We supply prosthetic clinics and need a left above-knee prosthetic leg, complete from the socket to the shoe. The knee's resistance is to be controlled electronically, and the ankle is to be powered.

1. Volume: 200 a year. Each socket is shaped from a scan of its wearer's limb.
2. Wearers weigh up to 125 kg. They walk on level ground, slopes and stairs, and sit and kneel.
3. The knee axis stands 474 mm above the underside of the sole, to match the other leg. The foot takes a left shoe, size 39.
4. The leg weighs no more than 5.5 kg as worn.
5. The knee bends at least 105 degrees. It resists bending with up to 61 N m, and swings easily when no resistance is wanted.
6. The knee unit is no more than 85 mm wide, to fit under trousers.
7. The wearer can lock the straight knee by hand, also with an empty battery.
8. The foot turns at least 14 degrees toe up and 14 degrees toe down, at 15 degrees/s against 4 N m. It holds its angle under a full step without power.
9. The leg stays on without belts or straps. One hand can release it.
10. Clinics must be able to exchange socket, knee and ankle separately, and to tilt each joint between them at least 5 degrees in any direction. These joints follow the common pyramid pattern: 16.5 mm square at the wide end, flanks at 14 degrees, a dome of 25 mm radius and four M8 x 12 set screws. The socket's fitting uses four M6 screws on a 36 mm square.
11. It runs for a 16-hour day and charges overnight from 12 V.
12. It is worn outdoors, in rain and dust.

The designer's answer:

**What a step does to the leg**

I take the peak of a step as 1.2 times body weight: 1.2 x 9.81 x 125 = 1,470 N. On the toe it acts 136 mm ahead of the ankle pivot and 144 mm ahead of the pyramids' line. That gives 200 N m at the ankle and 212 N m at the pyramids. At heel strike the same force acts 68 mm behind the pivot, which is 100 N m the other way.

The height is a chain: 195 mm from the knee axis to its lower pyramid, 58 mm for a 48 mm connector with its two 5 mm gaps, and 221 mm from the ankle's top to the sole. The sum is 474 mm.

**Choosing how each joint works**

| Question | Chosen | Alternative | Why it loses |
|---|---|---|---|
| Knee resistance | magnetic fluid between many thin blades | one pair of braking faces | 61 N m / 70 gaps = 0.87 N m a gap |
| | | motor and gears | 61 N m from a 0.14 N m motor asks over 400 to 1, which the wearer can't swing freely |
| Ankle drive | screw behind the pivot, on a 49 mm lever | gear on the pivot | at 15 mm radius, 200 N m puts 13 kN on the teeth; the screw sees about 4 kN |
| Holding the leg on | suction, with a release valve | pin and latch | the latch needs the socket's end, where the four-screw fitting sits |
| Power | a battery and board in each unit | one shared pack | a cable would cross the joint that clinics take apart |

**Getting 61 N m into 74 mm of width**

Thirty-six inner and 35 outer blades, 0.23 mm thick, leave 70 gaps of 0.035 mm. The working faces run from radius 18.1 to 24 mm, so the fluid must give 61 N m / (70 x 2π/3 x (24³ - 18.1³) mm³) = 53 kPa. I expect that at about 0.94 T. Over 780 mm² this is 0.73 mWb, or 1.6 T in a steel core of 12 mm radius. The coil has 300 turns and takes 2 A x 3.1 ohm = 6.2 V of the pack's 7.4 V. Nearly empty, the pack gives only about 6 V, and warm copper asks for more than 6.2 V. So the coil still needs fewer turns of thicker wire, and a bridge for more current.

Torque leaves the inner blades through twelve teeth each, then a fluted collar, then six 2.5 mm pins at 14 mm radius: 61 N m / 14 mm / 6 = 730 N, or 148 MPa in shear. Square ends on the core pass it to two side mounts.

With the knee straight, toe load presses the housing's nose on the shin frame. About 32 mm from the axis, 212 N m makes 6.6 kN. Less the 1.5 kN of the step, each bearing carries 2.6 kN of its 7 kN static rating. Rubber bumpers meet the housing first at both ends of the 120 degrees.

**A lock that needs no battery**

A sprung hook rises into a notch in the housing. A cross toggle, pushed from either side of the knee, sets or frees it, and a ball plunger holds the toggle. Heel strike bends the knee with 1,470 N x 60 mm = 88 N m. At about 27 mm from the axis this puts 3.3 kN on the hook. Its 5 mm pin, in double shear, sees 84 MPa.

**An ankle that holds itself**

| | Needed | Available |
|---|---|---|
| Speed | 15 degrees/s = 12.8 mm/s on the screw, 510 rpm | 0.14 N m at 510 rpm |
| Torque | 4 N m | (0.14 - 0.008) x 205 x 0.21 = 5.7 N m; 5.2 fully toe up, where the lever is 45 mm |
| Toe load | 200 N m / 45 mm = 4.4 kN pull | rotor seats on a steel retainer |
| Heel load | 100 N m / 45 mm = 2.2 kN push | thrust bearing, 3 kN static |

The M10 x 1.5 thread locks itself, so no power is spent in stance. The price is an efficiency that I estimate at 21 %. A rubber bellows seals the screw.

**A foot of three leaves**

The main leaf is 54 mm wide and 12 mm thick along the bracket. At the bracket's front edge the toe load has a 129 mm lever: 189 N m / 1,296 mm³ = 146 MPa if the leaf worked alone. At 9 mm throughout it would see 260 MPa, too much for daily steps. A thin top leaf eases the bracket's edge. The sole leaf carries heel and toe, with two rubber wedges over its heel part.

**Pieces for 200 legs a year**

Volume justifies tools only for the blades and spacers, about 7,000 of each a year, and for the soft shapes.

| Pieces | Material | Process | What it asks of the shape |
|---|---|---|---|
| Socket | PA12 | printed from the scan, lacquered | 23 mm thick at the end; metal spacers take the screw clamp |
| Covers | PA12 | printed | 2 to 2.7 mm walls, 0.4 to 0.6 mm seams |
| Brake housing, mounts, frames, bracket | 7075-T6 | milled | the housing's splines are drilled before the bore opens them |
| Pyramids, load sensor | 420 stainless | turned, milled, tempered | round blanks |
| Core, nut plate | S235 | turned; seal lands ground and chromed | |
| Blades; spacers | DC01; 304 stainless | stamped | flat |
| Connector, anchor, motor cap and housing | 7075-T6 | turned | set screw holes drilled in a jig |
| Rotor nut; lead screw | phosphor bronze; 303 stainless | turned | |
| Main and sole leaves; top leaf | 7075-T6 | milled; laser cut and rolled | tumbled and painted |
| Knee pad, bellows; foot shell | EPDM; silicone | moulded | must strip off the mould |

Bearings, seals, coil, stepper, batteries, angle sensors, strain gauges, liner and shoe are bought.

**Leads that stay on one side of the knee**

The coil sits on the shin's side of the brake, so none of its leads crosses the knee joint. The ankle motor rocks a few degrees, and a slack loop follows it. Strain gauges above the knee's lower pyramid read weight and moment.

**Building and servicing it**

The blades are stacked one by one inside the housing, and the nut plate clamps the inner ones. The chamber is filled under vacuum through two ports. Then come bearings, upper pyramid, shin frame, side mounts and covers. The ankle's actuator is built first and pinned to its frame, then to the foot. Four screws open the knee's rear cover to reach the battery. Set screws part socket, knee and ankle without opening any unit.

The covers drain water but don't seal. So the boards are lacquered, their plugs packed with silicone grease, and the gauges and their solder pads covered with neutral-cure silicone. Knee and ankle charge through the same sealed magnetic port, glued in; a barrel socket in the knee would let water in and need a plug of its own.

**Checking against the brief**

| Need | Verdict |
|---|---|
| 1 Volume, scanned socket | met by the processes: stamping for 7,000 blades a year, printing for each socket; the one drawn is an example, not a scan |
| 2 125 kg | not met yet; sized for the 1,470 N step, but walking asks for a stiffer return spring and a knee axis further back, and a stumble for a thicker main leaf and larger bearings, then a strength test; the pad and its printed cover must still be worked out for kneeling |
| 3 Height, shoe | met: 474 mm, size 39 |
| 4 Mass, 5.5 kg | to be weighed; knee 1.6 + ankle and foot 1.5 + the rest 1.4 = 4.5 kg estimated, perhaps 5.0 as built |
| 5 Knee | bend met, 120 degrees; 61 N m missed on a nearly empty pack until the coil is rewound, then torque and easy swing to be tested |
| 6 Width | met: 74 mm |
| 7 Hand lock | met in function, as it uses no power; strength to be tested |
| 8 Ankle | range met, 16 up and 17 down; drive and holding to be tested |
| 9 Suction and release | to be tested on the wearer |
| 10 Joints | met: 7 degrees square to the flanks, about 6.4 across the corners |
| 11 Running time | to be tested; 16 hours allow 125 mA on average in the knee and 62 mA in the ankle; overnight charging met, as 2 Ah / 0.5 A = 4 hours and a little more for the last of the charge |
| 12 Rain and dust | to be tested; the covers drain water but don't seal, so boards, gauges and charging ports are sealed themselves, and the leg must still be run under a spray |

These weak spots remain:

- Without power the knee swings freely until the wearer locks it. The board beeps from 10 % charge on; the 0.2 Ah left last 1.6 hours at 125 mA, which is time enough to lock it. A sudden failure in mid-step can still end in a fall. This stays open: the knee needs a brake that holds without current, perhaps by a magnet in the core that the coil cancels, and its room and power have to be worked out.
- Its return spring gives 0.5 to 1.05 N m against an estimated 1.6 N m of friction, so the swing must straighten the knee. A stiffer spring must beat the friction even near straight; its room and stress have to be worked out, and easy swing tested with it, as bending then takes over 1.6 + 1.6 = 3.2 N m.
- A full step straight up on the heel bends the knee with 88 N m, more than the brake's 61 N m, so with the lock open the wearer must steady the knee from the hip. The knee axis must move back by 25 mm, which leaves 1,470 N x 35 mm = 51 N m and so a margin for the untested brake. Frame and covers must be laid out anew for it, and the nose for 1,470 N x 169 mm / 32 mm = 7.8 kN.
- Aluminium leaves make a heavier, stiffer foot than carbon would.
- A stumble can far exceed a step. At 4,480 N the main leaf comes near 450 MPa, close to yield. Each knee bearing would carry 7.8 kN, over its 7 kN, and at the heel the ankle's thrust bearing 6.8 kN, over twice its 3 kN, so both must be larger. The rest of the leg still needs a strength test. The leaf must be thicker at the bracket's edge, which stiffens the foot, and sized for more than this, as 4,480 N is the ISO 10328 load for 100 kg. The whole leg must then pass that standard's test for 125 kg.

The brake that holds without current, the rewound coil, the stiffer spring, the knee axis further back, the thicker main leaf and the larger bearings are not in the model that follows. All six hold up release, as the lack of any can end in a fall.

design.py (build123d, millimetres) builds the pieces and their assembly, and ends with product, the parts list, where each made piece names the folder of its shop programs. Its other words: bodies: what moves as one, the first standing still; joins: how the copies of a body hold; joints: a tree, each at 0 in the pose drawn; after: joints that move first; holds_by: the pair that keeps a setting, or hand, or load; stops: copies that meet at the end of a range; loops: pins that close a linkage; couples: gears, screws, belts and cables; followers: pushed along until they touch; springs: their two ends; cables: drawn only; order: each copy with the way it comes from, and how far; show: about six seconds of the product at work; stands: false if it is held, hung or bolted down; mounted: what a wall, door or bench holds; yearly: how many are made in a year; spec: the ratings, loads, sizes and flows of such a product; drives: what moves each axis. Part 1 of 4:

FILE: design.py
"""Left above-knee prosthesis: suction socket, magnetorheological knee, motor-positioned ankle, foot and shoe."""

import math
from bisect import bisect
from collections import namedtuple
from functools import cache
from itertools import accumulate

from build123d import *


# x points to the toe, y to the wearer's left, z up. Knee pieces lie about the knee axis, thigh pieces about the same
# axis with the knee straight, ankle and foot pieces about the middle of the ankle's top plate.
# In an outline (u, v) is a corner, (u, v, r) a rounded corner, and arc(u, v, R) the end of an arc, anticlockwise if R > 0.

SIDES = (1, -1)  # outer (lateral) and inner (medial)
PITCH = {2: 0.4, 2.5: 0.45, 3: 0.5, 4: 0.7, 5: 0.8, 6: 1, 8: 1.25, 10: 1.5}
CLEAR = {2: 2.2, 2.5: 2.7, 3: 3.4, 5: 5.5, 6: 6.6, 8: 9}
SINK = {3: 6.72, 5: 11.2, 6: 13.44}  # ISO 10642 heads
UP, DOWN, FORWARD, BACK = (0, 0, 1), (0, 0, -1), (1, 0, 0), (-1, 0, 0)

# kind: drill, tap, ream or flat (flat-bottomed); depth: of the full diameter or thread
Bore = namedtuple("Bore", "at way d depth kind sink through", defaults=("drill", 0, False))


def arc(u, v, radius):
    return (u, v, 0, radius)


def polar(radius, degrees, about=(0, 0)):
    return (about[0] + radius * math.cos(math.radians(degrees)), about[1] + radius * math.sin(math.radians(degrees)))


def slant(origin, degrees, along, across=0):
    """A place along a slanted line, and to the left of it."""
    return polar(across, degrees + 90, polar(along, degrees, origin))


def crossing(a, a_degrees, b, b_degrees):
    turn = math.radians(b_degrees)
    along = ((b[0] - a[0]) * math.sin(turn) - (b[1] - a[1]) * math.cos(turn)) / math.sin(math.radians(b_degrees - a_degrees))
    return polar(along, a_degrees, a)


def leg(hypotenuse, other):
    return math.sqrt(hypotenuse**2 - other**2)


def at_y(point, y):
    return (point[0], y, point[1])


def oblong(u0, u1, v0, v1, r=0):
    return [(u0, v0, r), (u1, v0, r), (u1, v1, r), (u0, v1, r)]


def mirrored(edge):
    return [*edge, *((-p[0], *p[1:]) for p in edge[::-1])]


def circle(r, about=(0, 0)):
    return [arc(*polar(r, a, about), r) for a in (0, 120, 240)]


# ---- The leg as a whole
KNEE_HEIGHT = 474
FLEXION = 84
FULL_FLEXION = 120
TOE_UP, TOE_DOWN = 16, 17
WEARER_KG = 125
STEP_N, STEP_LEVER, HEEL_STRIKE_X = round(1.2 * 9.81 * WEARER_KG), 136, -60  # the peak of a step: 200 N m at the ankle
SEAM = 0.4  # gap between covers

# ---- Pyramid joint: the standard prosthetic four-flank pyramid on a dome, held by four M8 x 12 set screws
DOME_R, DOME_BASE_R, DOME_RIM = 25, 18, 2.5
DOME_CENTRE = DOME_RIM - leg(DOME_R, DOME_BASE_R)
PYRAMID_R, PYRAMID_TOP, PYRAMID_W, PYRAMID_LAND, FLANK = 9.5, 20, 16.5, 2, 14
PYRAMID_ROOT = DOME_CENTRE + leg(DOME_R, PYRAMID_R)
NECK_FILLET = 2  # at the root of each flank
# Its foot is a flange, located and clocked by an oblong key and held by four M5 screws; their 28 kN keep the joint shut at 212 N m
FLANGE_X, FLANGE_Y, FLANGE_CORNER, FLANGE_T, FLANGE_SCREW = 20, 18.5, 6, 5, 5
FLANGE_SEAT, FLANGE_BLANK_R, FLANGE_KEY_H = DOME_RIM - FLANGE_T, 25, 2
FLANGE_OUTLINE, FLANGE_KEY, FLANGE_KEY_PLAY = oblong(-FLANGE_X, FLANGE_X, -FLANGE_Y, FLANGE_Y, FLANGE_CORNER), oblong(-10, 10, -6, 6, 5), 0.08
FLANGE_SPOTS = [(a * (FLANGE_X - FLANGE_CORNER), b * (FLANGE_Y - FLANGE_CORNER)) for a in SIDES for b in SIDES]
KEY_POCKET_DEPTH = FLANGE_KEY_H + 0.3
RECEIVER_GAP = 5  # from the pyramid's zero to the receiver's face
RECEIVER_R, RECEIVER_BORE_R, RECEIVER_H = 20, 13.25, 12  # the bore lets the pyramid lean 7 degrees
SEAT_R = leg(DOME_R, RECEIVER_GAP - DOME_CENTRE)
SEAT_DEPTH = leg(DOME_R, RECEIVER_BORE_R) - (RECEIVER_GAP - DOME_CENTRE)
SET_D, SET_L, SET_HEIGHT = 8, 12, 15
SET_TIP = (PYRAMID_W / 2 - (PYRAMID_TOP - PYRAMID_LAND - SET_HEIGHT) * math.tan(math.radians(FLANK)), SET_HEIGHT)
PYRAMID_NECK = PYRAMID_W / 2 - (PYRAMID_TOP - PYRAMID_LAND - PYRAMID_ROOT) * math.tan(math.radians(FLANK))
DOME_PROFILE = [(DOME_BASE_R, DOME_RIM), arc(PYRAMID_R, PYRAMID_ROOT, DOME_R), (PYRAMID_R, PYRAMID_TOP - 1), (PYRAMID_R - 1, PYRAMID_TOP), (0, PYRAMID_TOP)]
PYRAMID_PROFILE = [(0, FLANGE_SEAT - FLANGE_KEY_H), (FLANGE_BLANK_R, FLANGE_SEAT - FLANGE_KEY_H), (FLANGE_BLANK_R, DOME_RIM), *DOME_PROFILE]
PYRAMID_FLANK = [(PYRAMID_NECK, PYRAMID_ROOT, NECK_FILLET), (DOME_BASE_R, PYRAMID_ROOT), (DOME_BASE_R, PYRAMID_TOP), (PYRAMID_W / 2, PYRAMID_TOP), (PYRAMID_W / 2, PYRAMID_TOP - PYRAMID_LAND)]
RECEIVER_PROFILE = [(RECEIVER_BORE_R, SEAT_DEPTH), arc(SEAT_R, 0, -DOME_R), (17.8, 0), arc(RECEIVER_R, 9, 20), (RECEIVER_R, RECEIVER_H)]


def receiver_holes(face, way):
    """Four set screw holes, square to the pyramid's flanks; way: +1 if the receiver lies above its face."""
    r, z = slant(SET_TIP, -FLANK, 15)
    return [Bore((*polar(r, a), face + way * (z - RECEIVER_GAP)), (*polar(-math.cos(math.radians(FLANK)), a), way * math.sin(math.radians(FLANK))),
                 SET_D, 13, "tap", through=True) for a in (0, 90, 180, 270)]


def flange_taps(seat):
    return [Bore((*p, seat), DOWN, FLANGE_SCREW, 8.3, "tap") for p in FLANGE_SPOTS]


PYRAMID_HOLES = [Bore((*p, DOME_RIM), DOWN, CLEAR[FLANGE_SCREW], FLANGE_T, sink=SINK[FLANGE_SCREW], through=True) for p in FLANGE_SPOTS]
PYRAMID_HEAD_ROOMS = [Bore((*p, PYRAMID_ROOT), DOWN, SINK[FLANGE_SCREW], PYRAMID_ROOT - DOME_RIM, "flat") for p in FLANGE_SPOTS]

CONNECTOR_L, CONNECTOR_WAIST_R, CONNECTOR_FLAT = 48, 17.5, 19
CONNECTOR_END = [*RECEIVER_PROFILE, (CONNECTOR_WAIST_R, 16)]
CONNECTOR_PROFILE = [*CONNECTOR_END, (CONNECTOR_WAIST_R, CONNECTOR_L - 16), (RECEIVER_R, CONNECTOR_L - RECEIVER_H), (RECEIVER_R, CONNECTOR_L - 9), arc(17.8, CONNECTOR_L, 20),
                     (SEAT_R, CONNECTOR_L), arc(RECEIVER_BORE_R, CONNECTOR_L - SEAT_DEPTH, -DOME_R)]
CONNECTOR_FLATS = [polar(CONNECTOR_FLAT * math.sqrt(2), a) for a in (0, 90, 180, 270)]
CONNECTOR_HOLES = receiver_holes(0, 1) + receiver_holes(CONNECTOR_L, -1)
KNEE_FOOT = -195  # the knee's lower pyramid stands on this height
CONNECTOR_Z = KNEE_FOOT - RECEIVER_GAP - CONNECTOR_L
ANKLE_Z = CONNECTOR_Z - RECEIVER_GAP

# ---- Socket. Rows: height over the knee axis, back, front, half width. Its upper half and brim
KNEE_TOP = 37  # the knee's upper pyramid stands on this height
ANCHOR_Z = KNEE_TOP + RECEIVER_GAP
ANCHOR_H, ANCHOR_FLANGE, ANCHOR_W, ANCHOR_CORNER, ANCHOR_BORE = 20, 6, 48, 6, 16.5
ANCHOR_SQUARE = 36  # four-hole socket pattern, M6
ANCHOR_SPOTS = [(a * ANCHOR_SQUARE / 2, b * ANCHOR_SQUARE / 2) for a in SIDES for b in SIDES]
ANCHOR_OUTLINE, ANCHOR_BLANK_R = oblong(-ANCHOR_W / 2, ANCHOR_W / 2, -ANCHOR_W / 2, ANCHOR_W / 2, ANCHOR_CORNER), 31.6
ANCHOR_PROFILE = [(0, ANCHOR_BORE), (RECEIVER_BORE_R, ANCHOR_BORE), *RECEIVER_PROFILE, (RECEIVER_R, ANCHOR_H - ANCHOR_FLANGE), (ANCHOR_BLANK_R, ANCHOR_H - ANCHOR_FLANGE), (ANCHOR_BLANK_R, ANCHOR_H), (0, ANCHOR_H)]
ANCHOR_HOLES = [Bore((*p, ANCHOR_H), DOWN, 6, ANCHOR_FLANGE, "tap", through=True) for p in ANCHOR_SPOTS] + receiver_holes(0, 1)
SOCKET_WALL, SOCKET_FLOOR, SOCKET_N = 4, 14, 2.2
SOCKET_ROWS = [(59, -33, 43, 38), (66, -39, 52, 46), (78, -46, 62, 54), (100, -51, 74, 61), (140, -47, 84, 65), (200, -40, 93, 69), (260, -34, 103, 74), (325, -28, 115, 80)]
SOCKET_BRIM = [(-100, 282), (-30, 280, 90), (35, 316, 70), (100, 322), (100, 350), (-100, 350)]  # low at the groin, high over the hip
PLATE_T, PLATE_W = 4.76, 52
PLATE_OUTLINE = oblong(-PLATE_W / 2, PLATE_W / 2, -PLATE_W / 2, PLATE_W / 2, (PLATE_W - ANCHOR_SQUARE) / 2)
PLATE_Z = ANCHOR_Z + ANCHOR_H + SOCKET_FLOOR
PLATE_HOLES = [Bore((*p, PLATE_T), DOWN, CLEAR[6], PLATE_T, sink=SINK[6], through=True) for p in ANCHOR_SPOTS]
PLATE_SEAL = (PLATE_W, PLATE_W, 1, (PLATE_W - ANCHOR_SQUARE) / 2)  # stuck over the screws, so that no air passes them
SPACER_R, SPACER_BORE_R = 5, 3.2  # metal sleeves take the screws' clamp, so that the nylon doesn't creep
SOCKET_END = PLATE_Z + PLATE_T + PLATE_SEAL[2]  # the end is 23 thick round the plate, which lies flush in it: 12 MPa at 212 N m
SOCKET_BOWL = [(SOCKET_END, -35, 45, 36), (88, -39, 55, 41), (100, -43.5, 66, 48.5), (122, -44.5, 76, 58)]  # the inside of the end
LINER_WALL, LINER_CAP, LINER_PLAY, LINER_SEAL_Z, LINER_GRIP = 2.5, 7, 0.1, 170, 0.4  # it lies on the socket all over, as the limb fills it

# ---- Suction valve, along its own axis from the socket's boss
VALVE_AT, VALVE_WAY = (-8, -52, 87), (-0.17, -0.88, -0.44)
VALVE_SEAT_R, VALVE_SLEEVE_R, VALVE_THREAD, VALVE_DEPTH, VALVE_FLANGE = 20.5, 16, 26, 8, 2.5  # M26 x 1.5
VALVE_HEAD_R, VALVE_TOP, VALVE_ROOM_R, VALVE_THROAT_R, VALVE_SKIRT_R, VALVE_FACE = 16.5, 9, 7.3, 3.7, 7.2, -5
VALVE_PITCH, VALVE_MOUTH, VALVE_NECK_R, VALVE_NECK, VALVE_SPRING_FLOOR, VALVE_SPRING_R, STEM_R = 1.5, -0.5, 12, 2.65, -1, 5.8, 2.9
VALVE_STROKE, VALVE_STEM, STEM_L, STEM_RELIEF, STEM_ROOT_R, BUTTON_R, BUTTON_Z = 2, 3, 8, 1.3, 1.15, 7, 7.5
VALVE_SEAT_PROFILE = [(VALVE_THREAD / 2, -VALVE_DEPTH), (VALVE_SLEEVE_R - 0.55, -VALVE_DEPTH), (VALVE_SLEEVE_R - 0.05, 0.5 - VALVE_DEPTH), (VALVE_SLEEVE_R - 0.05, 0), (VALVE_SEAT_R, 0),
                      (VALVE_SEAT_R, VALVE_FLANGE - 1), arc(VALVE_SEAT_R - 1, VALVE_FLANGE, 1), (13.7, VALVE_FLANGE), (13.2, VALVE_FLANGE - 0.8), (13.2, VALVE_MOUTH), (VALVE_THREAD / 2, VALVE_MOUTH)]
VALVE_BODY_PROFILE = [(VALVE_THROAT_R, VALVE_FACE), (VALVE_SKIRT_R, VALVE_FACE), (VALVE_SKIRT_R, -VALVE_DEPTH), (VALVE_THREAD / 2 - 0.8, -VALVE_DEPTH), (VALVE_THREAD / 2, 0.8 - VALVE_DEPTH),
                      (VALVE_THREAD / 2, VALVE_FLANGE - VALVE_NECK), (VALVE_NECK_R, VALVE_FLANGE - VALVE_NECK), (VALVE_NECK_R, VALVE_FLANGE),
                      (VALVE_HEAD_R, VALVE_FLANGE), (VALVE_HEAD_R, VALVE_TOP - 1.5), arc(VALVE_HEAD_R - 1.5, VALVE_TOP, 1.5), (VALVE_ROOM_R, VALVE_TOP), (VALVE_ROOM_R, BUTTON_Z - VALVE_STROKE),
                      (VALVE_SPRING_R, BUTTON_Z - VALVE_STROKE), (VALVE_SPRING_R, VALVE_SPRING_FLOOR), (VALVE_THROAT_R, VALVE_SPRING_FLOOR)]
VALVE_GRIP_R, VALVE_GRIP_AT, VALVE_GRIP_DEPTH = 22, 32.5, 4  # two finger scoops
VALVE_VENTS = [Bore((0, s * 6.9, VALVE_TOP), DOWN, 3, 8) for s in SIDES]
# Each step presses air out through a duckbill and a vent; the button only lets air in, to take the leg off
DUCKBILL_AT, DUCKBILL_R, DUCKBILL_FLANGE_R, DUCKBILL_FLANGE_T, DUCKBILL_L = (0, 9.4, -VALVE_DEPTH), 1.6, 2.1, 0.6, 5
VALVE_OUTLET = [Bore(DUCKBILL_AT, UP, 3, 11)]
POPPET_Z, POPPET_T, POPPET_R, POPPET_HUB, POPPET_RISE = VALVE_FACE - 1.3, 2.5, 6.5, 4.1, 0.9
STEM_END = POPPET_Z + POPPET_RISE
BUTTON_PROFILE = [(0, STEM_END), (STEM_R, STEM_END), (STEM_R, BUTTON_Z), (BUTTON_R, BUTTON_Z), (BUTTON_R, BUTTON_Z + 2), arc(BUTTON_R - 1, BUTTON_Z + 3, 1), (0, BUTTON_Z + 3)]
BUTTON_HOLES = [Bore((0, 0, STEM_END), UP, VALVE_STEM, STEM_L + 1, "tap")]
POPPET_PROFILE = [(0, -POPPET_T), (POPPET_R, -POPPET_T), (POPPET_R, 0), (POPPET_HUB, 0), (POPPET_HUB, POPPET_RISE), (STEM_ROOT_R, POPPET_RISE), (STEM_ROOT_R, POPPET_RISE + STEM_RELIEF),
                  (VALVE_STEM / 2, POPPET_RISE + STEM_RELIEF), (VALVE_STEM / 2, POPPET_RISE + STEM_L - 0.3), (STEM_ROOT_R, POPPET_RISE + STEM_L), (0, POPPET_RISE + STEM_L)]
VALVE_SPRING = dict(wire=1, outer=10.5, active_coils=3, free_length=13, fitted_length=BUTTON_Z - VALVE_SPRING_FLOOR)

# ---- Knee brake, along its own axis; +z is the outer side. All of it
CORE_R, COIL_W, COIL_R = 12, 17, 15.6
BLADE_T, FLUID_GAP, OUTER_BLADES = 0.23, 0.035, 35
SPACER_T = BLADE_T + 2 * FLUID_GAP
STACK = (OUTER_BLADES * (BLADE_T + SPACER_T) + BLADE_T) / 2  # half the width of the 71 blades
COLLAR_R, COLLAR_BORE_R, COLLAR_FLANGE, CHAMBER_IN, CHAMBER_OUT = 17, 15.7, 1.5, 17.9, 24
# The nut plate has no shoulder: it screws down on the stack itself. Strip lots are paired, thick with thin, so that the stack lies within STACK_PLAY of its size
STACK_PLAY, COLLAR_SEAT = 0.25, 0.6
PLATE_RIM, PLATE_HUB, HUB_FOOT_R, HUB_R = STACK + 3.8, STACK + 6.5, 18, 16.8
CORE_THREAD, CORE_SHOULDER, CORE_END, SQUARE, SQUARE_CORNER = 2 * CORE_R, 18, 24, 13, 2.5  # M24 x 1
SQUARE_R, SQUARE_PLAY, CORE_RUNOUT = 8.3, 0.04, 1.5 - STACK
SQUARE_SOCKET, SOCKET_DEEP = oblong(-SQUARE / 2, SQUARE / 2, -SQUARE / 2, SQUARE / 2, SQUARE_CORNER), CORE_END + 0.5
SPLINES, SPLINE_AT, SPLINE_D, SPLINE_ROOT = 12, 23.65, 3, 24.3
SPLINE_ANGLES = [(k + 0.5) * 360 / SPLINES for k in range(SPLINES)]
BLADE_BORE_R, OUTER_BORE_R, OUTER_RIM_R, TOOTH_R = COLLAR_R + 0.03, CHAMBER_IN + 0.2, SPLINE_ROOT - 0.15, SPLINE_D / 2 - 0.06
# Torque goes from the inner blades' teeth into flutes along the whole collar, 8 N a tooth, and from its flange into the core by six pins, 150 MPa in shear
FLUTES, FLUTE_R, FLUTE_DEPTH, FLUTE_PLAY = 12, 3, 0.7, 0.03
FLUTE_AT = COLLAR_R - FLUTE_DEPTH + FLUTE_R
COLLAR_PINS, COLLAR_PIN_D, COLLAR_PIN_L, COLLAR_PIN_AT = 6, 2.5, 8, 14
COLLAR_PIN_SPOTS = [polar(COLLAR_PIN_AT, k * 360 / COLLAR_PINS) for k in range(COLLAR_PINS)]
SEAL_R, SEAL_W, SHIM_T, SEAL_LEAD_IN = 25.25, 3, 0.3, (0.25, 0.43)  # 30 degrees
SHIM_RADII = (CHAMBER_OUT + 0.1, SEAL_R - 0.1)
BEARING_IN, BEARING_OUT, BEARING_W = 20, 26, 7
LEAD_AT = COLLAR_PIN_AT  # the coil's leads leave here; they get their plug once the brake is built
SLEEVE_HOLE, SLEEVE = 3, (0.8, 1.65, 4)  # a silicone sleeve guards leads in a wall
SEAT_GRIP, LIP_GRIP = 0.02, 0.1  # on the radius, at a bearing and at a seal


def side_plate(rim):
    """A side plate from its face to its hub; the rim is the seal's land, ground and hard chromed."""
    return [(rim, STACK), (rim, PLATE_RIM - SEAL_LEAD_IN[1]), (rim - SEAL_LEAD_IN[0], PLATE_RIM), (HUB_FOOT_R, PLATE_RIM), (HUB_R, PLATE_HUB), (CORE_R, PLATE_HUB)]


def core_profile(rim=CHAMBER_OUT):
    return [(0, -CORE_END), (SQUARE_R - 0.5, -CORE_END), (SQUARE_R, 0.5 - CORE_END), (SQUARE_R, -CORE_SHOULDER), (CORE_R - 0.7, -CORE_SHOULDER), (CORE_R, 0.7 - CORE_SHOULDER), (CORE_R, STACK),
            *side_plate(rim), (CORE_R, CORE_SHOULDER), (SQUARE_R, CORE_SHOULDER), (SQUARE_R, CORE_END - 0.5), (SQUARE_R - 0.5, CORE_END), (0, CORE_END)]


def nut_plate_profile(rim=CHAMBER_OUT):
    return [(CORE_R, STACK + COLLAR_SEAT), (BLADE_BORE_R, STACK + COLLAR_SEAT), (BLADE_BORE_R, STACK), *side_plate(rim)]


CORE_HOLES = [*(Bore((0, 0, s * CORE_END), (0, 0, -s), 6, 10.5, "tap") for s in SIDES), Bore((0, LEAD_AT, PLATE_HUB), DOWN, SLEEVE_HOLE, PLATE_HUB - STACK, through=True),
              *(Bore((*p, PLATE_HUB), DOWN, COLLAR_PIN_D - 0.02, PLATE_HUB - STACK, "ream", through=True) for p in COLLAR_PIN_SPOTS)]
NUT_PLATE_HOLES = [Bore((s * (CORE_R + HUB_R) / 2, 0, PLATE_HUB), DOWN, 3, 2.5) for s in SIDES]  # for a pin spanner
COLLAR_END = -STACK - STACK_PLAY
COLLAR_PROFILE = [(COLLAR_BORE_R, COLLAR_END), (COLLAR_R - 0.2, COLLAR_END), (COLLAR_R, COLLAR_END + 0.2), (COLLAR_R, STACK), (CORE_R + 0.03, STACK), (CORE_R + 0.03, STACK - COLLAR_FLANGE), (COLLAR_BORE_R, STACK - COLLAR_FLANGE)]
COLLAR_HOLES = [*(Bore((*p, STACK), DOWN, COLLAR_PIN_D + 0.02, COLLAR_FLANGE, "ream", through=True) for p in COLLAR_PIN_SPOTS), Bore((0, LEAD_AT, STACK), DOWN, 2.3, COLLAR_FLANGE, through=True)]

# ---- Brake housing: it turns with the thigh. Its nose ends extension, its heel flexion
HOUSING_R, HOUSING_W, NOSE_R, LEDGE, HEEL_X, HOUSING_FILLET = 28.5, 20.5, 35, 28.6, FLANGE_X, 6.4
NOSE_TOP, HOUSING_TOP = 26, KNEE_TOP + FLANGE_SEAT
HEEL_FOOT = leg(HOUSING_R + HOUSING_FILLET, HEEL_X + HOUSING_FILLET)
HOUSING_OUTLINE = [(HOUSING_R, -HOUSING_FILLET), (HOUSING_R, 0), (NOSE_R, 0), arc(leg(NOSE_R, NOSE_TOP), NOSE_TOP, NOSE_R), (FLANGE_X, NOSE_TOP), (FLANGE_X, LEDGE), (-HEEL_X, LEDGE), (-HEEL_X, HEEL_FOOT),
                   arc(*polar(HOUSING_R, math.degrees(math.atan2(HEEL_FOOT, -HEEL_X - HOUSING_FILLET))), -HOUSING_FILLET), arc(0, -HOUSING_R, HOUSING_R),
                   arc(*polar(HOUSING_R, -2 * math.degrees(math.atan2(HOUSING_FILLET, HOUSING_R))), HOUSING_R)]
LOCK_LEAN, LOCK_NOTCH, LOCK_NOTCH_FLOOR = 24, oblong(8.8, 17, -7.5, 7.5, 2.1), -24.65  # the notch leans, so that its wall pushes straight at the hook's pin
# A groove without teeth runs past all the gaps. Two ports in the nose open into it, one for the vacuum and one for the fluid; they lie in the open when the knee is bent.
# Behind each plug a sponge takes up the 0.06 ml by which the fluid swells in 30 K
GALLERY_ANGLE, PORT_Y, PORT_FACE, PLUG_D, PLUG_L, CUSHION_L = 30, 5, 31.2, 6, 5, 4
GALLERY_AT = polar(SPLINE_AT, GALLERY_ANGLE)
PORTS = [Bore((PORT_FACE, s * PORT_Y, GALLERY_AT[1]), BACK, PLUG_D, 6.4, "tap") for s in SIDES]
PORT_FLOOR = PORT_FACE - PORTS[0].depth - 1.6 * PITCH[PLUG_D]
PORT_HOLES = [*PORTS, *(h._replace(d=2.5, depth=PORT_FACE - GALLERY_AT[0], kind="drill", through=True) for h in PORTS)]
PORT_MOUTHS = [Bore((NOSE_R, *h.at[1:]), BACK, 8, NOSE_R - PORT_FACE, "flat") for h in PORTS]
LEAD_IN, BEARING_FLOOR = 0.4, HOUSING_W - BEARING_W

# ---- Extension spring: a flat spiral of round wire beside the housing
SPIRAL_WIRE, SPIRAL_Y, SPIRAL_R, SPIRAL_STEP, SPIRAL_START, SPIRAL_BEND, SPIRAL_LEG = 2, -23, 22.5, 1.2, 302, 2.5, 4.5
SPIRAL_TURNS = [180] * 7
SPIRAL_PRELOAD = FLEXION + 110
SPIRAL_CENTRES = [polar(SPIRAL_STEP / 2 * (1 if k % 2 else -1), SPIRAL_START) for k in range(len(SPIRAL_TURNS))]
SPIRAL_END = SPIRAL_START + sum(SPIRAL_TURNS)
SPIRAL_INNER = slant(polar(SPIRAL_R, SPIRAL_START, SPIRAL_CENTRES[0]), SPIRAL_START, 0, -SPIRAL_BEND)
SPIRAL_OUTER = slant(polar(SPIRAL_R + SPIRAL_STEP * (len(SPIRAL_TURNS) - 1), SPIRAL_END, SPIRAL_CENTRES[-1]), SPIRAL_END, 0, SPIRAL_BEND)
HOUSING_HOLES = [*flange_taps(HOUSING_TOP), Bore(at_y(slant((0, 0), -FLEXION, *SPIRAL_OUTER), -HOUSING_W), (0, 1, 0), 2.2, 5.5),
                 *(Bore(at_y(polar(SPLINE_AT, a), -STACK), (0, 1, 0), SPLINE_D, 2 * STACK, through=True) for a in (*SPLINE_ANGLES, GALLERY_ANGLE))]

# ---- Extension lock: a cross toggle lets a sprung hook into the housing's notch
TOGGLE_AT, TOGGLE_D, TOGGLE_NECK, TOGGLE_TRAVEL, TOGGLE_STOP = (10, -32), 6, 3.6, 4.5, 27.5
TOGGLE_BUTTON_R, TOGGLE_BUTTON_T, TOGGLE_WELL = 6, 3, 15
DETENT_Y, DETENT_DEPTH, PLUNGER_GAP, PLUNGER_D = -14, 1.1, 0.05, 6  # the two grooves meet in one crest, and the hook drops only beyond it
TOGGLE_R, NECK_RAMPS = TOGGLE_D / 2 - 0.025, (-2.4, -0.3, 9.6, 11.6)
TOGGLE_PROFILE = [(0, -TOGGLE_STOP), (TOGGLE_R - 0.3, -TOGGLE_STOP), (TOGGLE_R, 0.3 - TOGGLE_STOP),
                  *((TOGGLE_R - DETENT_DEPTH, DETENT_Y + k * TOGGLE_TRAVEL / 2, 0.5) if k % 2 == 0 else (TOGGLE_R, DETENT_Y + k * TOGGLE_TRAVEL / 2) for k in range(-1, 4)),
                  (TOGGLE_R, NECK_RAMPS[0]), *((TOGGLE_NECK / 2, y) for y in NECK_RAMPS[1:3]), (TOGGLE_R, NECK_RAMPS[3]),
                  (TOGGLE_R, TOGGLE_STOP + TOGGLE_TRAVEL - 0.3), (TOGGLE_R - 0.3, TOGGLE_STOP + TOGGLE_TRAVEL), (0, TOGGLE_STOP + TOGGLE_TRAVEL)]
STUD_D, STUD_L, STUD_RELIEF, STUD_ROOT_R = 3, 5, 1.3, 1.15
TOGGLE_HOLES = [Bore((0, 0, -TOGGLE_STOP), UP, STUD_D, STUD_L + 1, "tap"), Bore((0, 0, TOGGLE_STOP + TOGGLE_TRAVEL), DOWN, STUD_D, STUD_L + 1, "tap")]
TOGGLE_BUTTON_PROFILE = [(0, -STUD_L), (STUD_ROOT_R, -STUD_L), (STUD_D / 2, 0.3 - STUD_L), (STUD_D / 2, -STUD_RELIEF), (STUD_ROOT_R, -STUD_RELIEF), (STUD_ROOT_R, 0), (TOGGLE_BUTTON_R, 0), (TOGGLE_BUTTON_R, TOGGLE_BUTTON_T - 1),
                         arc(TOGGLE_BUTTON_R - 1, TOGGLE_BUTTON_T, 1), (0, TOGGLE_BUTTON_T)]
HOOK_PIVOT, HOOK_PIN, HOOK_T, HOOK_SLOT, HOOK_SLOT_FLOOR, HOOK_BACK = (21, -39.5), 5, 9.5, 4.95, -51, -44
HOOK_FACE = TOGGLE_AT[1] - TOGGLE_R
HOOK_OUTLINE = [(-5.4, HOOK_BACK, 2), (25.5, HOOK_BACK, 4.4), (25.5, HOOK_FACE, 4.4), (2.6, HOOK_FACE, 2.1), (1.5, -30.5, 0.3), (-3, -29, 0.3), (-5.4, -36.5)]
HOOK_SPRING_X, HOOK_SPRING_FLOOR = 0, -57
HOOK_SPRING = dict(wire=0.5, outer=5, active_coils=8, free_length=21, fitted_length=HOOK_BACK + 1.5 - HOOK_SPRING_FLOOR)
HOOK_HOLES = [Bore(at_y(HOOK_PIVOT, -HOOK_T / 2), (0, 1, 0), HOOK_PIN + 0.05, HOOK_T, "ream", through=True), Bore((HOOK_SPRING_X, 0, HOOK_BACK), UP, 5.5, 1.5, "flat")]

# ---- Side mounts
MOUNT_IN, MOUNT_OUT, SPIGOT_SHOULDER_R, SPIGOT_ROOM_R = 25.5, 31, 21, 18.2
MOUNT_OUTLINE = [(-12, -78, 5), (21, -78, 5), (21, -24, 20), (24, -10, 20), (24, 24, 24), (-24, 24, 24), (-24, -14, 18), (-12, -27, 10)]
MOUNT_SCREWS = [(x, z) for x in (-5, 14) for z in (-53, -71)]
MOUNT_DOWEL, DOWEL_D, PEG_AT, PEG_D = (4.5, -62), 5, (0, 15), 5
LEAD_WAY, LEAD_WAY_W, LEAD_WAY_DEPTH = [(0, -LEAD_AT), (-4, -39)], 4.2, 2.5
LEAD_WAY_HOLES = (7.6, 8.5)  # the coil's plug passes both
MOUNT_SLEEVE = (LEAD_WAY_HOLES[1] / 2 - 0.45, LEAD_WAY_HOLES[1] / 2 + 0.1, MOUNT_OUT - MOUNT_IN - LEAD_WAY_DEPTH)
READER_AT, READER_SIZE, MAGNET_RING = (0, -26), (9, 2.6, 7), (24.5, 28.4, 1.5)


def mount_holes(side):
    way = (0, -side, 0)
    spot = lambda p, y=MOUNT_OUT: at_y(p, side * y)
    thick = MOUNT_OUT - MOUNT_IN
    holes = [*(Bore(spot(p), way, CLEAR[5], thick, sink=SINK[5], through=True) for p in MOUNT_SCREWS), Bore(spot((0, 0)), way, CLEAR[6], 7, sink=SINK[6], through=True),
             Bore(spot(MOUNT_DOWEL, MOUNT_IN), (0, side, 0), DOWEL_D + 0.03, thick, "ream", DOWEL_D + 1, True), Bore(spot(TOGGLE_AT), way, 13, MOUNT_OUT - TOGGLE_STOP, "flat"),
             Bore(spot(TOGGLE_AT), way, 6.3, thick, through=True), Bore(spot(PEG_AT), way, PEG_D, 4, "flat")]
    if side > 0:
        return holes + [Bore(spot(p), way, d, deep, through=True) for p, d, deep in zip(LEAD_WAY, LEAD_WAY_HOLES, (MOUNT_OUT - CORE_SHOULDER, thick))]
    return holes + [Bore(spot(SPIRAL_INNER), way, 2.2, thick, through=True)]


# ---- Shin frame: an H section with the battery behind its web and the board in front
SADDLE_R, HORN_W, FRAME_W, FRAME_X, FRAME_FRONT, FRAME_FOOT = 29.6, 19, 22.5, 18, 27, -172
BUMPER = (8, 5.5, 3, 1)
BUMPER_Y, HEEL_BUMPER_AT, STOP_W, STOP_GAP = 14.7, 25.8, 10, 0.8  # once a bumper is squeezed by the gap, metal meets metal
HEEL_SEAT = HEEL_X + BUMPER[2]


def frame_outline(gap):
    """gap: from the horns to the housing at each end of its range."""
    seat = HEEL_X + gap
    return [(-FRAME_X, FRAME_FOOT), (FRAME_X, FRAME_FOOT), (FRAME_X, -92, 20), (FRAME_FRONT, -62, 20), (FRAME_FRONT, -28, 10), (NOSE_R, -11, 10), (NOSE_R, -gap), (leg(SADDLE_R, gap), -gap),
            arc(*slant((0, 0), 90 + FULL_FLEXION, leg(SADDLE_R, seat), seat), -SADDLE_R), slant((0, 0), 90 + FULL_FLEXION, 32.5, seat), (-FRAME_X, -39)]


FRAME_OUTLINE, STOP_OUTLINE = frame_outline(BUMPER[2]), frame_outline(STOP_GAP)
LAND_LOW, LAND_HIGH = -80, -46  # the lands that carry the side mounts
BAY_W, BAY_TOP, BAY_FOOT, BAY_CORNER, WEB_BACK, WEB_FRONT, BOARD_SEAT, BOARD_LEDGE = 19, -84, -160, 5, -2, 1, 5, 9
BOARD_T = 1.6
KNEE_BOARD_OUTLINE = oblong(-18, 18, -37, 37, 5)
KNEE_BOARD_Z = (BAY_TOP + BAY_FOOT) / 2
BAY = oblong(-BAY_W, BAY_W, BAY_FOOT, BAY_TOP, BAY_CORNER)
BAY_WELL = oblong(-BAY_W, BAY_W, BAY_FOOT + BOARD_LEDGE, BAY_TOP - BOARD_LEDGE, BAY_CORNER)
HOOK_ROOM = oblong(-HOOK_SLOT, HOOK_SLOT, HOOK_SLOT_FLOOR, 10, HOOK_SLOT - 0.1)
KNEE_BOARD_HOLES = [(a * 13, b * 33) for a in SIDES for b in SIDES]
KNEE_PACK, KNEE_PACK_Z = (37, 18.6, 53), -111.5  # two 18500 cells
PACK_BAY = oblong(-BAY_W, BAY_W, KNEE_PACK_Z - KNEE_PACK[2] / 2 - 3, KNEE_PACK_Z + KNEE_PACK[2] / 2 + 3, BAY_CORNER)
PLUG_WINDOW = oblong(-16, 16, -152, -138, BAY_CORNER)  # pack, keypad and charging port plug into the board's back here, under the rear cover
SENSOR_SPOTS = [(a * 13.5, b * 18) for a in SIDES for b in SIDES]
SENSOR_PILOT_R, SENSOR_PILOT_H = 13, 2
DOWEL_L, DOWEL_SEAT = 12, 6.8
FOAM_PAD = (24, 36, 4, 3)
REAR_SCREWS = [(s * y, z) for s in SIDES for y, z in ((15, -78.5), (9, -166))]
FRONT_SCREWS = [(s * 11, -55) for s in SIDES]
FRAME_HOLES = [*(Bore((*p, FRAME_FOOT), UP, 5, 8.3, "tap") for p in SENSOR_SPOTS),
               *(Bore(at_y(p, s * MOUNT_IN), (0, -s, 0), 5, 12, "tap") for s in SIDES for p in MOUNT_SCREWS),
               *(Bore(at_y(MOUNT_DOWEL, s * MOUNT_IN), (0, -s, 0), DOWEL_D - 0.02, DOWEL_SEAT, "ream", DOWEL_D + 0.6) for s in SIDES),
               Bore(at_y(TOGGLE_AT, HORN_W), (0, -1, 0), TOGGLE_D, 2 * HORN_W, "ream", TOGGLE_D + 0.6, True), Bore(at_y(HOOK_PIVOT, HORN_W), (0, -1, 0), HOOK_PIN - 0.02, 2 * HORN_W, "ream", HOOK_PIN + 0.6, True),
               Bore((FRAME_FRONT, DETENT_Y, TOGGLE_AT[1]), BACK, PLUNGER_D, FRAME_FRONT - TOGGLE_AT[0], "tap", through=True),
               *(Bore((FRAME_FRONT, *p), BACK, 3, 7, "tap") for p in FRONT_SCREWS), *(Bore((-FRAME_X, *p), FORWARD, 3, 7, "tap") for p in REAR_SCREWS),
               *(Bore((BOARD_SEAT, y, KNEE_BOARD_Z + z), BACK, 2.5, BOARD_SEAT - WEB_BACK, "tap", through=z > 0) for y, z in KNEE_BOARD_HOLES),
               Bore((HOOK_SPRING_X, 0, HOOK_SLOT_FLOOR + 2), DOWN, 5.5, HOOK_SLOT_FLOOR + 2 - HOOK_SPRING_FLOOR, "flat")]

# ---- Load sensor: one piece with the knee's lower pyramid, which points up in its own frame. The gauges lie front and back on a tube with round shoulders:
# 173 MPa at 212 N m, 300 in the fillets, where the tempered steel lasts 400
SENSOR_H, SENSOR_FLANGE_T, SENSOR_WAIST_R, SENSOR_BORE_R, SENSOR_FILLET, SENSOR_FLOOR, SENSOR_BLANK_R = FRAME_FOOT - KNEE_FOOT, 5, 13.5, 10.5, 3, 1, 27.2
SENSOR_WAIST, SENSOR_END, PILOT_R = (SENSOR_FLANGE_T - SENSOR_H, -DOME_RIM), -SENSOR_H - SENSOR_PILOT_H, SENSOR_PILOT_R - FLANGE_KEY_PLAY
SENSOR_OUTLINE = oblong(-FRAME_X, FRAME_X, -FRAME_W, FRAME_W, 4.5)
SENSOR_HOLES = [Bore((*p, -SENSOR_H), UP, CLEAR[5], SENSOR_FLANGE_T, through=True) for p in SENSOR_SPOTS]
SENSOR_PROFILE = [(0, SENSOR_FLOOR), (SENSOR_BORE_R, SENSOR_FLOOR, 1.2), (SENSOR_BORE_R, SENSOR_END), (PILOT_R - LEAD_IN, SENSOR_END), (PILOT_R, SENSOR_END + LEAD_IN), (PILOT_R, -SENSOR_H),
                  (SENSOR_BLANK_R, -SENSOR_H), (SENSOR_BLANK_R, SENSOR_WAIST[0]), *((SENSOR_WAIST_R, z, SENSOR_FILLET) for z in SENSOR_WAIST), (DOME_BASE_R, SENSOR_WAIST[1]), *DOME_PROFILE]
GAUGE_Z, GAUGE_L, GAUGE_T = KNEE_FOOT - sum(SENSOR_WAIST) / 2, 7, 0.8

# ---- Knee covers. Rows: height, back, front, half width; above them the head is round
HEAD_R, HEAD_W, KNEE_WALL, KNEE_N = 40, 37, 2.6, 4
KNEE_ROWS = [(-194, -38.5, 26, 27.5), (-160, -40, 29.5, 29.5), (-120, -38.5, 32.5, 32.5), (-87, -38, 34, 35), (-60, -32.5, 34.5, 35.5), (-39, -27, 35.5, 35.5), (-24, -31, 37.2, 36.2), (-11, -38, 39, 36.8)]
FRONT_SEAM = [(6, 50), (6, 36, 3), (28.5, 22, 26), (28, -40, 200), (26, -100, 200), (21.5, -172, 5), (60, -172), (60, 50)]
REAR_SEAM = [(-60, -62), (-60, -200), (-18.5, -200), (-33, -99, 100), (-29, -62)]
THROAT_PLAY = 0.6
THROAT_W, THROAT_FOOT = FLANGE_Y + THROAT_PLAY, -62  # the slot in which the pyramid swings
SCOOP = [(-15, -57), (26, -28, 8), (4, -14, 8), (-13, -22)]  # thumb scoop at the lock's button
SCOOP_Y, SCOOP_SLOPE = 34.3, 0.12
PAD_W, PAD_T, PAD_R, PAD_START, PAD_FOOT, PAD_GRAIN, PAD_GRAIN_DEPTH, PAD_PULL = 22, 3, 40.3, 57, -66, 5, 0.4, 20
PAD_PATH = [polar(PAD_R, PAD_START), (*polar(PAD_R / math.cos(math.radians(PAD_START + 7) / 2), (PAD_START - 7) / 2), PAD_R - 0.1), (36, -38, 100), (34.4, PAD_FOOT - 1)]
TAB_T, FRONT_SCREW_X, REAR_SCREW_X = 2.5, 33, -24
DRAINS = [Bore((*polar(23, a), KNEE_FOOT), UP, 3.5, 6, through=True) for a in (30, 50, 70)]  # water and the beeper's sound leave through the covers' floor
KEYPAD, KEYPAD_HOLE, KNEE_KEYPAD_AT, KNEE_CHARGE_AT, CHARGE_WALL = (16, 28, 1), 8, (-37.6, 0, -120), (-38, 0, -181), 4.5

# ---- Ankle
PIVOT, UPPER_PIN, LOWER_PIN = (8, -99), (-27, -17), (-42, -101)
MAIN_PIN_D, MAIN_PIN_W, PIN_D, PIN_W, EYE_W, EYE_R, EYE_END, EYE_PLAY = 10, 20.5, 8, 16, 7.5, 10, 8.5, 0.15
MAIN_PIN_SCREW, PIN_SCREW = 6, 5
ANKLE_W, ANKLE_BAY_W, LOBE_IN, LOBE_R, ANKLE_BLOCK, ANKLE_FRONT, ANKLE_BACK, ANKLE_FORK = 22, 17, 13.15, 11, -29, 16, -16, -86
# One degree beyond toe-up, the feet of the frame's lobes lie on the bracket's shoulders; beyond toe-down the screw bottoms in the motor's cap
TOE_STOP, SHOULDER_DROP, SHOULDER_L = TOE_UP + 1, 11.5, 10.5
LOBE_TOE = slant(PIVOT, TOE_STOP, SHOULDER_L, -SHOULDER_DROP)
TOP_PLATE = (-35, 25, -ANKLE_W, ANKLE_W, 10)
ANKLE_OUTLINE = [(TOP_PLATE[0], 0), (TOP_PLATE[0], -25.5, 7), (ANKLE_BACK, -25.5, 5), (ANKLE_BACK, -89, 3), (-3, -94, 5), (PIVOT[0] - LOBE_R, PIVOT[1] - LOBE_R, LOBE_R - 0.5),
                 crossing((0, PIVOT[1] - LOBE_R), 0, LOBE_TOE, TOE_STOP), (*LOBE_TOE, 1.5), (PIVOT[0] + LOBE_R, -95, 6), (ANKLE_FRONT, -88, 6), (ANKLE_FRONT, ANKLE_BLOCK, 5), (TOP_PLATE[1], ANKLE_BLOCK), (TOP_PLATE[1], 0)]
LEAF = [(-14, -17), arc(-8, -83, 400), (3, -59), arc(5, -50, 20), arc(-14, -17, 110)]  # the frame's bright rib between the covers
CROWN_TOP, CROWN_FOOT, CROWN_R = (27.2, -15), (31, -86), 420
LEAF_CROWN = [CROWN_TOP, arc(*CROWN_FOOT, -CROWN_R), (-CROWN_FOOT[0], CROWN_FOOT[1]), arc(-CROWN_TOP[0], CROWN_TOP[1], -CROWN_R)]
ANKLE_BAY, ANKLE_WEB = oblong(-ANKLE_BAY_W, ANKLE_BAY_W, -81, -31, 5), (-7, -4)
ANKLE_REAR_BAY, ANKLE_FORK_ROOM = oblong(-ANKLE_BAY_W, ANKLE_BAY_W, -130, -25.5, 5), mirrored([(LOBE_IN + 8, -130), (LOBE_IN + 8, -124), (LOBE_IN, PIVOT[1] - LOBE_R + 1.5), (LOBE_IN, ANKLE_FORK, 5)])  # its mouth is flared
EYE_SLOT, EYE_SLOT_FRONT = oblong(-EYE_W - EYE_PLAY, EYE_W + EYE_PLAY, -40, -5, 3.3), -15
ANKLE_BOARD_OUTLINE, ANKLE_BOARD_Z = mirrored([(22, -26.5, 2), (22, 26.5, 2), (9, 26.5, 1), (9, 22.5, 1)]), -60.5
ANKLE_BOARD_HOLES = [(a * 19.3, b * 23) for a in SIDES for b in SIDES]
ANKLE_PACK, ANKLE_PACK_Z = (30, 17, 42), -58.9  # two 803040 cells
CHARGE_AT, CHARGE_D, CHARGE_DEPTH = (-27, 0), 9, 2.5
COVER_SCREW_X, COVER_SCREW_Z, REAR_ARM_AT, LOWER_ARM_AT, ARM_T = 31, -24, (-5, -88.5), (10.5, -45), 2.3
WEB_WINDOW, WEB_SLEEVE_T = oblong(-12, 12, -37.6, -31, 3.25), 0.5  # the plugs of motor, keypad and charging port pass the web here
FLANGE_POCKET_PLAY = 0.2
ANKLE_HOLES = [*flange_taps(FLANGE_SEAT), Bore((*CHARGE_AT, 0), DOWN, CHARGE_D, CHARGE_DEPTH, "flat"), Bore((*CHARGE_AT, 0), DOWN, 5.5, 5.5, through=True),
               *(Bore(at_y(p, s * ANKLE_W), (0, -s, 0), d, ANKLE_W - w, "flat") for s in SIDES for p, d, w in ((PIVOT, 13, MAIN_PIN_W), (UPPER_PIN, 11, PIN_W))),
               Bore(at_y(PIVOT, ANKLE_W), (0, -1, 0), MAIN_PIN_D, 2 * ANKLE_W, "ream", through=True), Bore(at_y(UPPER_PIN, ANKLE_W), (0, -1, 0), PIN_D, 2 * ANKLE_W, "ream", through=True),
               *(Bore(at_y(p, s * ANKLE_W), (0, -s, 0), 3, ANKLE_W - w, "tap", through=True) for s in SIDES for p, w in ((REAR_ARM_AT, LOBE_IN - 2.5), (LOWER_ARM_AT, ANKLE_BAY_W))),
               Bore((TOP_PLATE[1], 0, COVER_SCREW_Z), BACK, 3, 7, "tap"), *(Bore((ANKLE_FRONT, y, ANKLE_BOARD_Z + z), BACK, 2, 5.2, "tap") for y, z in ANKLE_BOARD_HOLES)]


def pin_profile(d, half):
    r = d / 2 - 0.015
    return [(0, -half), (r - 0.4, -half), (r, 0.7 - half), (r, half - 0.7), (r - 0.4, half), (0, half)]


def pin_holes(thread, half):
    return [Bore((0, 0, s * half), (0, 0, -s), thread, 10, "tap") for s in SIDES]


# ---- Ankle covers. Rows: height, back, front, half width
ANKLE_WALL, ANKLE_STEP, ANKLE_N, ANKLE_LID = 2.7, 0.7, 4.5, 2.5
ANKLE_ROWS = [(-120, -52, 24, 29), (-107, -55, 28.5, 30), (-92, -58, 32, 30.8), (-69, -60, 34, 31.2), (-37, -56, 33, 29.8), (-12, -45, 30, 26.5), (-3, -39.5, 29, 25.2)]
UPPER_SEAM = [(-70, -10), (-25, -11, 14), LEAF[0][:2], arc(5, -50, -110), (21, -77, 4), (50, -77), (50, 10), (-70, 10)]
REAR_EDGE = [(-70, -68), (-42, -72, 20), (-26, -82, 30), (-13, -98)]
LOWER_EDGE = [(-13, -98), (1, -118, 14), (18, -118, 12), (26, -108), (50, -108)]
ARCH = [(-15, -125), (15, -125), (11, -91, 5), (-11, -91, 5)]  # notch over the instep
ANKLE_KEYPAD_AT, ANKLE_KEYPAD_LEAN = (-56.2, 0, -47), 9

# ---- Actuator, down its own axis from the upper pin. Its inside
ACTUATOR_L = math.dist(UPPER_PIN, LOWER_PIN)

ACTUATOR_LEAN = math.degrees(math.atan2(UPPER_PIN[0] - LOWER_PIN[0], UPPER_PIN[1] - LOWER_PIN[1]))
MOTOR_R, MOTOR_THREAD, MOTOR_PITCH, CAP_FACE, CAP_SEAT, CAP_END, MOTOR_STEP, MOTOR_END, CUFF_R = 20.5, 38, 0.75, -12, -14.5, -20, -46.5, -53, 14  # M38 x 0.75
SMALL_BEARING = (7.5, 12, 5)  # 6802 below, 71802 above
CAP_BORE_R, SLIDING_BORE_R = SMALL_BEARING[1] - 0.006, SMALL_BEARING[1] + 0.01  # the upper bearing is pressed in; the lower one slides on its wave washer
STATOR_R, STATOR_BORE_R, STATOR_TOP, STATOR_FOOT, ROTOR_SEAT_R = 18.5, 12, -24.5, -39.5, 8.5
BRAKE_TOP, BRAKE_FACE, BRAKE_R, BRAKE_LIFT, RETAINER_R, RETAINER_T = STATOR_FOOT, -42, 11.7, 0.2, 17, 2.5
RETAINER_Z = BRAKE_FACE - BRAKE_LIFT - RETAINER_T
LOWER_BEARING_Z, WAVE_T = -50.1, 0.7
SCREW_D, SCREW_L, SCREW_COLLAR_R, SCREW_COLLAR = 10, 62, 7, 15  # M10 x 1.5, self-locking
CAP_RELIEF, CAP_ROOT_R, CAP_WELL_R, CAP_WELL, SCREW_RUNOUT = 1.5, MOTOR_THREAD / 2 - 0.8, 5.5, -7.5, 2.5
EYE_TIP_R = leg(EYE_R, EYE_END)
CAP_PROFILE = [(0, EYE_END), (EYE_TIP_R, EYE_END), arc(EYE_R, 0, -EYE_R), (EYE_R, CAP_FACE), (MOTOR_R - 1.5, CAP_FACE), (MOTOR_R, CAP_FACE - 1.5), (MOTOR_R, CAP_SEAT), (CAP_ROOT_R, CAP_SEAT),
               (CAP_ROOT_R, CAP_SEAT - CAP_RELIEF), (MOTOR_THREAD / 2, CAP_SEAT - CAP_RELIEF), (MOTOR_THREAD / 2, CAP_END + 0.7), (MOTOR_THREAD / 2 - 0.7, CAP_END), (SMALL_BEARING[1] + LEAD_IN, CAP_END),
               (CAP_BORE_R, CAP_END + LEAD_IN), (CAP_BORE_R, CAP_END + SMALL_BEARING[2]), (10.5, CAP_END + SMALL_BEARING[2]), (10.5, CAP_SEAT), (CAP_WELL_R, CAP_SEAT), (CAP_WELL_R, CAP_WELL), (0, CAP_WELL)]
MOTOR_PROFILE = [(MOTOR_R, CAP_SEAT), (MOTOR_R, MOTOR_STEP + 1), (MOTOR_R - 1, MOTOR_STEP), (CUFF_R, MOTOR_STEP), (CUFF_R, MOTOR_END + 0.7), (CUFF_R - 0.7, MOTOR_END), (8.5, MOTOR_END), (8.5, LOWER_BEARING_Z - WAVE_T),
                 (SLIDING_BORE_R, LOWER_BEARING_Z - WAVE_T), (SLIDING_BORE_R, RETAINER_Z - LEAD_IN), (SMALL_BEARING[1] + LEAD_IN, RETAINER_Z), (RETAINER_R, RETAINER_Z), (RETAINER_R, STATOR_FOOT - LEAD_IN),
                 (RETAINER_R + LEAD_IN, STATOR_FOOT), (STATOR_R, STATOR_FOOT), (STATOR_R, STATOR_TOP - 0.5), *(((MOTOR_THREAD - MOTOR_PITCH) / 2, z) for z in (STATOR_TOP, CAP_END - CAP_RELIEF)), (MOTOR_THREAD / 2, CAP_END - CAP_RELIEF),
                 (MOTOR_THREAD / 2, CAP_SEAT)]
MOTOR_LEAD_ANGLE, MOTOR_LEAD_Z, MOTOR_LEAD_HOLE, MOTOR_SLEEVE = 32, -22.8, 3.5, (1.2, 1.85, 3)  # the four leads get their plug once the actuator is built
MOTOR_HOLES = [Bore((*polar(MOTOR_R, MOTOR_LEAD_ANGLE), MOTOR_LEAD_Z), (*polar(-1, MOTOR_LEAD_ANGLE), 0), MOTOR_LEAD_HOLE, 2, through=True)]
NUT_TOP, NUT_BORE, NUT_BORE_R = CAP_END + SMALL_BEARING[2], -25, 5.25
NUT_PROFILE = [(NUT_BORE_R, NUT_TOP), (SMALL_BEARING[0] - 0.3, NUT_TOP), (SMALL_BEARING[0], NUT_TOP - 0.3), (SMALL_BEARING[0], CAP_END), (ROTOR_SEAT_R - 0.02, CAP_END), (ROTOR_SEAT_R - 0.02, BRAKE_TOP), (BRAKE_R, BRAKE_TOP),
               (BRAKE_R, BRAKE_FACE), (ROTOR_SEAT_R, BRAKE_FACE), (ROTOR_SEAT_R, LOWER_BEARING_Z + SMALL_BEARING[2]), (SMALL_BEARING[0], LOWER_BEARING_Z + SMALL_BEARING[2]), (SMALL_BEARING[0], LOWER_BEARING_Z + 0.3),
               (SMALL_BEARING[0] - 0.3, LOWER_BEARING_Z), (SCREW_D / 2, LOWER_BEARING_Z), (SCREW_D / 2, NUT_BORE), (NUT_BORE_R, NUT_BORE)]
RETAINER_PROFILE = [(9.5, 0), (RETAINER_R - 0.4, 0), (RETAINER_R + 0.02, 0.7), (RETAINER_R + 0.02, RETAINER_T), (9.5, RETAINER_T)]
SCREW_PROFILE = [(0, -EYE_END), (EYE_TIP_R, -EYE_END), arc(EYE_R, 0, EYE_R), arc(SCREW_COLLAR_R, leg(EYE_R, SCREW_COLLAR_R), EYE_R), (SCREW_COLLAR_R, SCREW_COLLAR - 0.5), (SCREW_COLLAR_R - 0.5, SCREW_COLLAR),
                 (SCREW_D / 2, SCREW_COLLAR), (SCREW_D / 2, SCREW_L - 1), (SCREW_D / 2 - 1, SCREW_L), (0, SCREW_L)]
EYE_HOLES = [Bore((0, EYE_W, 0), (0, -1, 0), PIN_D + 2, 2 * EYE_W, "ream", PIN_D + 2.8, True)]
BELLOWS_T, BELLOWS_GRIP, BELLOWS_BEND = 0.9, 0.2, 1
BELLOWS_AT = 10  # over the screw's eye
BELLOWS_L = ACTUATOR_L + MOTOR_STEP - 0.5 - BELLOWS_AT
BELLOWS_NECK, BELLOWS_CUFF = (r + BELLOWS_T / 2 - BELLOWS_GRIP for r in (SCREW_COLLAR_R, CUFF_R))
BELLOWS_FOLDS, BELLOWS_RISE = (16.5, 9, 19, 10.5, 19), 4  # radii of crests and roots in turn, and the rise of each wall
# The neck stands up inside the lowest pleat and the top pleat folds round the housing's nose, which leaves the pleats room for the whole stroke
BELLOWS_NECK_L = SCREW_COLLAR - 0.5 - BELLOWS_AT
BELLOWS_PATH = [(BELLOWS_NECK, BELLOWS_NECK_L), *((r, k * BELLOWS_RISE, BELLOWS_BEND) for k, r in enumerate((BELLOWS_NECK, *BELLOWS_FOLDS, BELLOWS_CUFF))), (BELLOWS_CUFF, BELLOWS_L)]

# ---- Foot: three leaves, bolted to the bracket at the heel and to each other under the ball
SEAT_AT, SEAT_SLOPE, SEAT_L = (-50, -114), -28, 74
JOINT_AT, JOINT_SLOPE, JOINT_END = (97, -193.5), -11, 16  # on top of the sole blade, at its bolts
# 140 MPa at most in a step, 430 at 4480 N; the top leaf, at 55 MPa, only eases the bracket's edge
TOP_W, MAIN_W, SOLE_W, TOP_T, MAIN_T, MAIN_TIP, SOLE_T = 46, 54, 52, 4.76, 12, 9, 8.5
BLADE_SLIT, SLIT_L, BLADE_BOLT_AT, BLADE_BOLT_Y, TOE_BOLT_Y = 5, 24, 30, 9, 13
BOSS_R, BOSS_W, CLEVIS_R, CLEVIS_FLOOR, CLEVIS_END = 10, 12, 9, -112, -28
BOSS_ROOM = [(PIVOT[0] - 14, PIVOT[1] + 18), (PIVOT[0] - 14, PIVOT[1] - SHOULDER_DROP, 11), (PIVOT[0] + 20, PIVOT[1] - SHOULDER_DROP), (PIVOT[0] + 20, PIVOT[1] + 18)]
BUSH_CHAMFER = 1  # clears the bend under a wrapped bush's flange
MAGNET_SPAN, MAGNET_SEAT = 7.5, PIVOT[1] + 6.9  # one magnet shows the sensor north, the other south: the field runs through zero at neutral, and rises all the way with the angle
BRACKET_OUTLINE = [SEAT_AT, slant(SEAT_AT, SEAT_SLOPE, SEAT_L), (20, -138, 6), (PIVOT[0] + BOSS_R, PIVOT[1] + BOSS_R, BOSS_R), (PIVOT[0] - BOSS_R, PIVOT[1] + BOSS_R, BOSS_R - 0.5), (-3, -106, 5.5), (-25, -106, 9),
                   (-36, LOWER_PIN[1] + CLEVIS_R, CLEVIS_R), (LOWER_PIN[0] - CLEVIS_R, LOWER_PIN[1] + CLEVIS_R, CLEVIS_R)]
BRACKET_WINDOW = [(-5, -117, 4), (-5, -130, 4), (13, -140, 4), (13, -117, 4)]
CLEVIS = oblong(-70, CLEVIS_END, -EYE_W - EYE_PLAY, EYE_W + EYE_PLAY, 5)
SEAT_NORMAL = at_y(polar(1, SEAT_SLOPE + 90), 0)
JOINT_NORMAL = at_y(polar(1, JOINT_SLOPE + 90), 0)
BUSH_MOUTHS = [Bore(at_y(PIVOT, s * BOSS_W), (0, -s, 0), MAIN_PIN_D + 2, BOSS_W, "ream", MAIN_PIN_D + 2 + 2 * BUSH_CHAMFER, True) for s in SIDES]
BRACKET_HOLES = [BUSH_MOUTHS[0]._replace(depth=2 * BOSS_W), Bore(at_y(LOWER_PIN, PIN_W), (0, -1, 0), PIN_D, 2 * PIN_W, "ream", PIN_D + 0.6, True),
                 *(Bore((PIVOT[0] + s * MAGNET_SPAN / 2, 0, PIVOT[1] + BOSS_R), DOWN, 4, PIVOT[1] + BOSS_R - MAGNET_SEAT, "flat") for s in SIDES),
                 *(Bore(at_y(slant(SEAT_AT, SEAT_SLOPE, BLADE_BOLT_AT), s * BLADE_BOLT_Y), SEAT_NORMAL, 8, 14.5, "tap") for s in SIDES)]
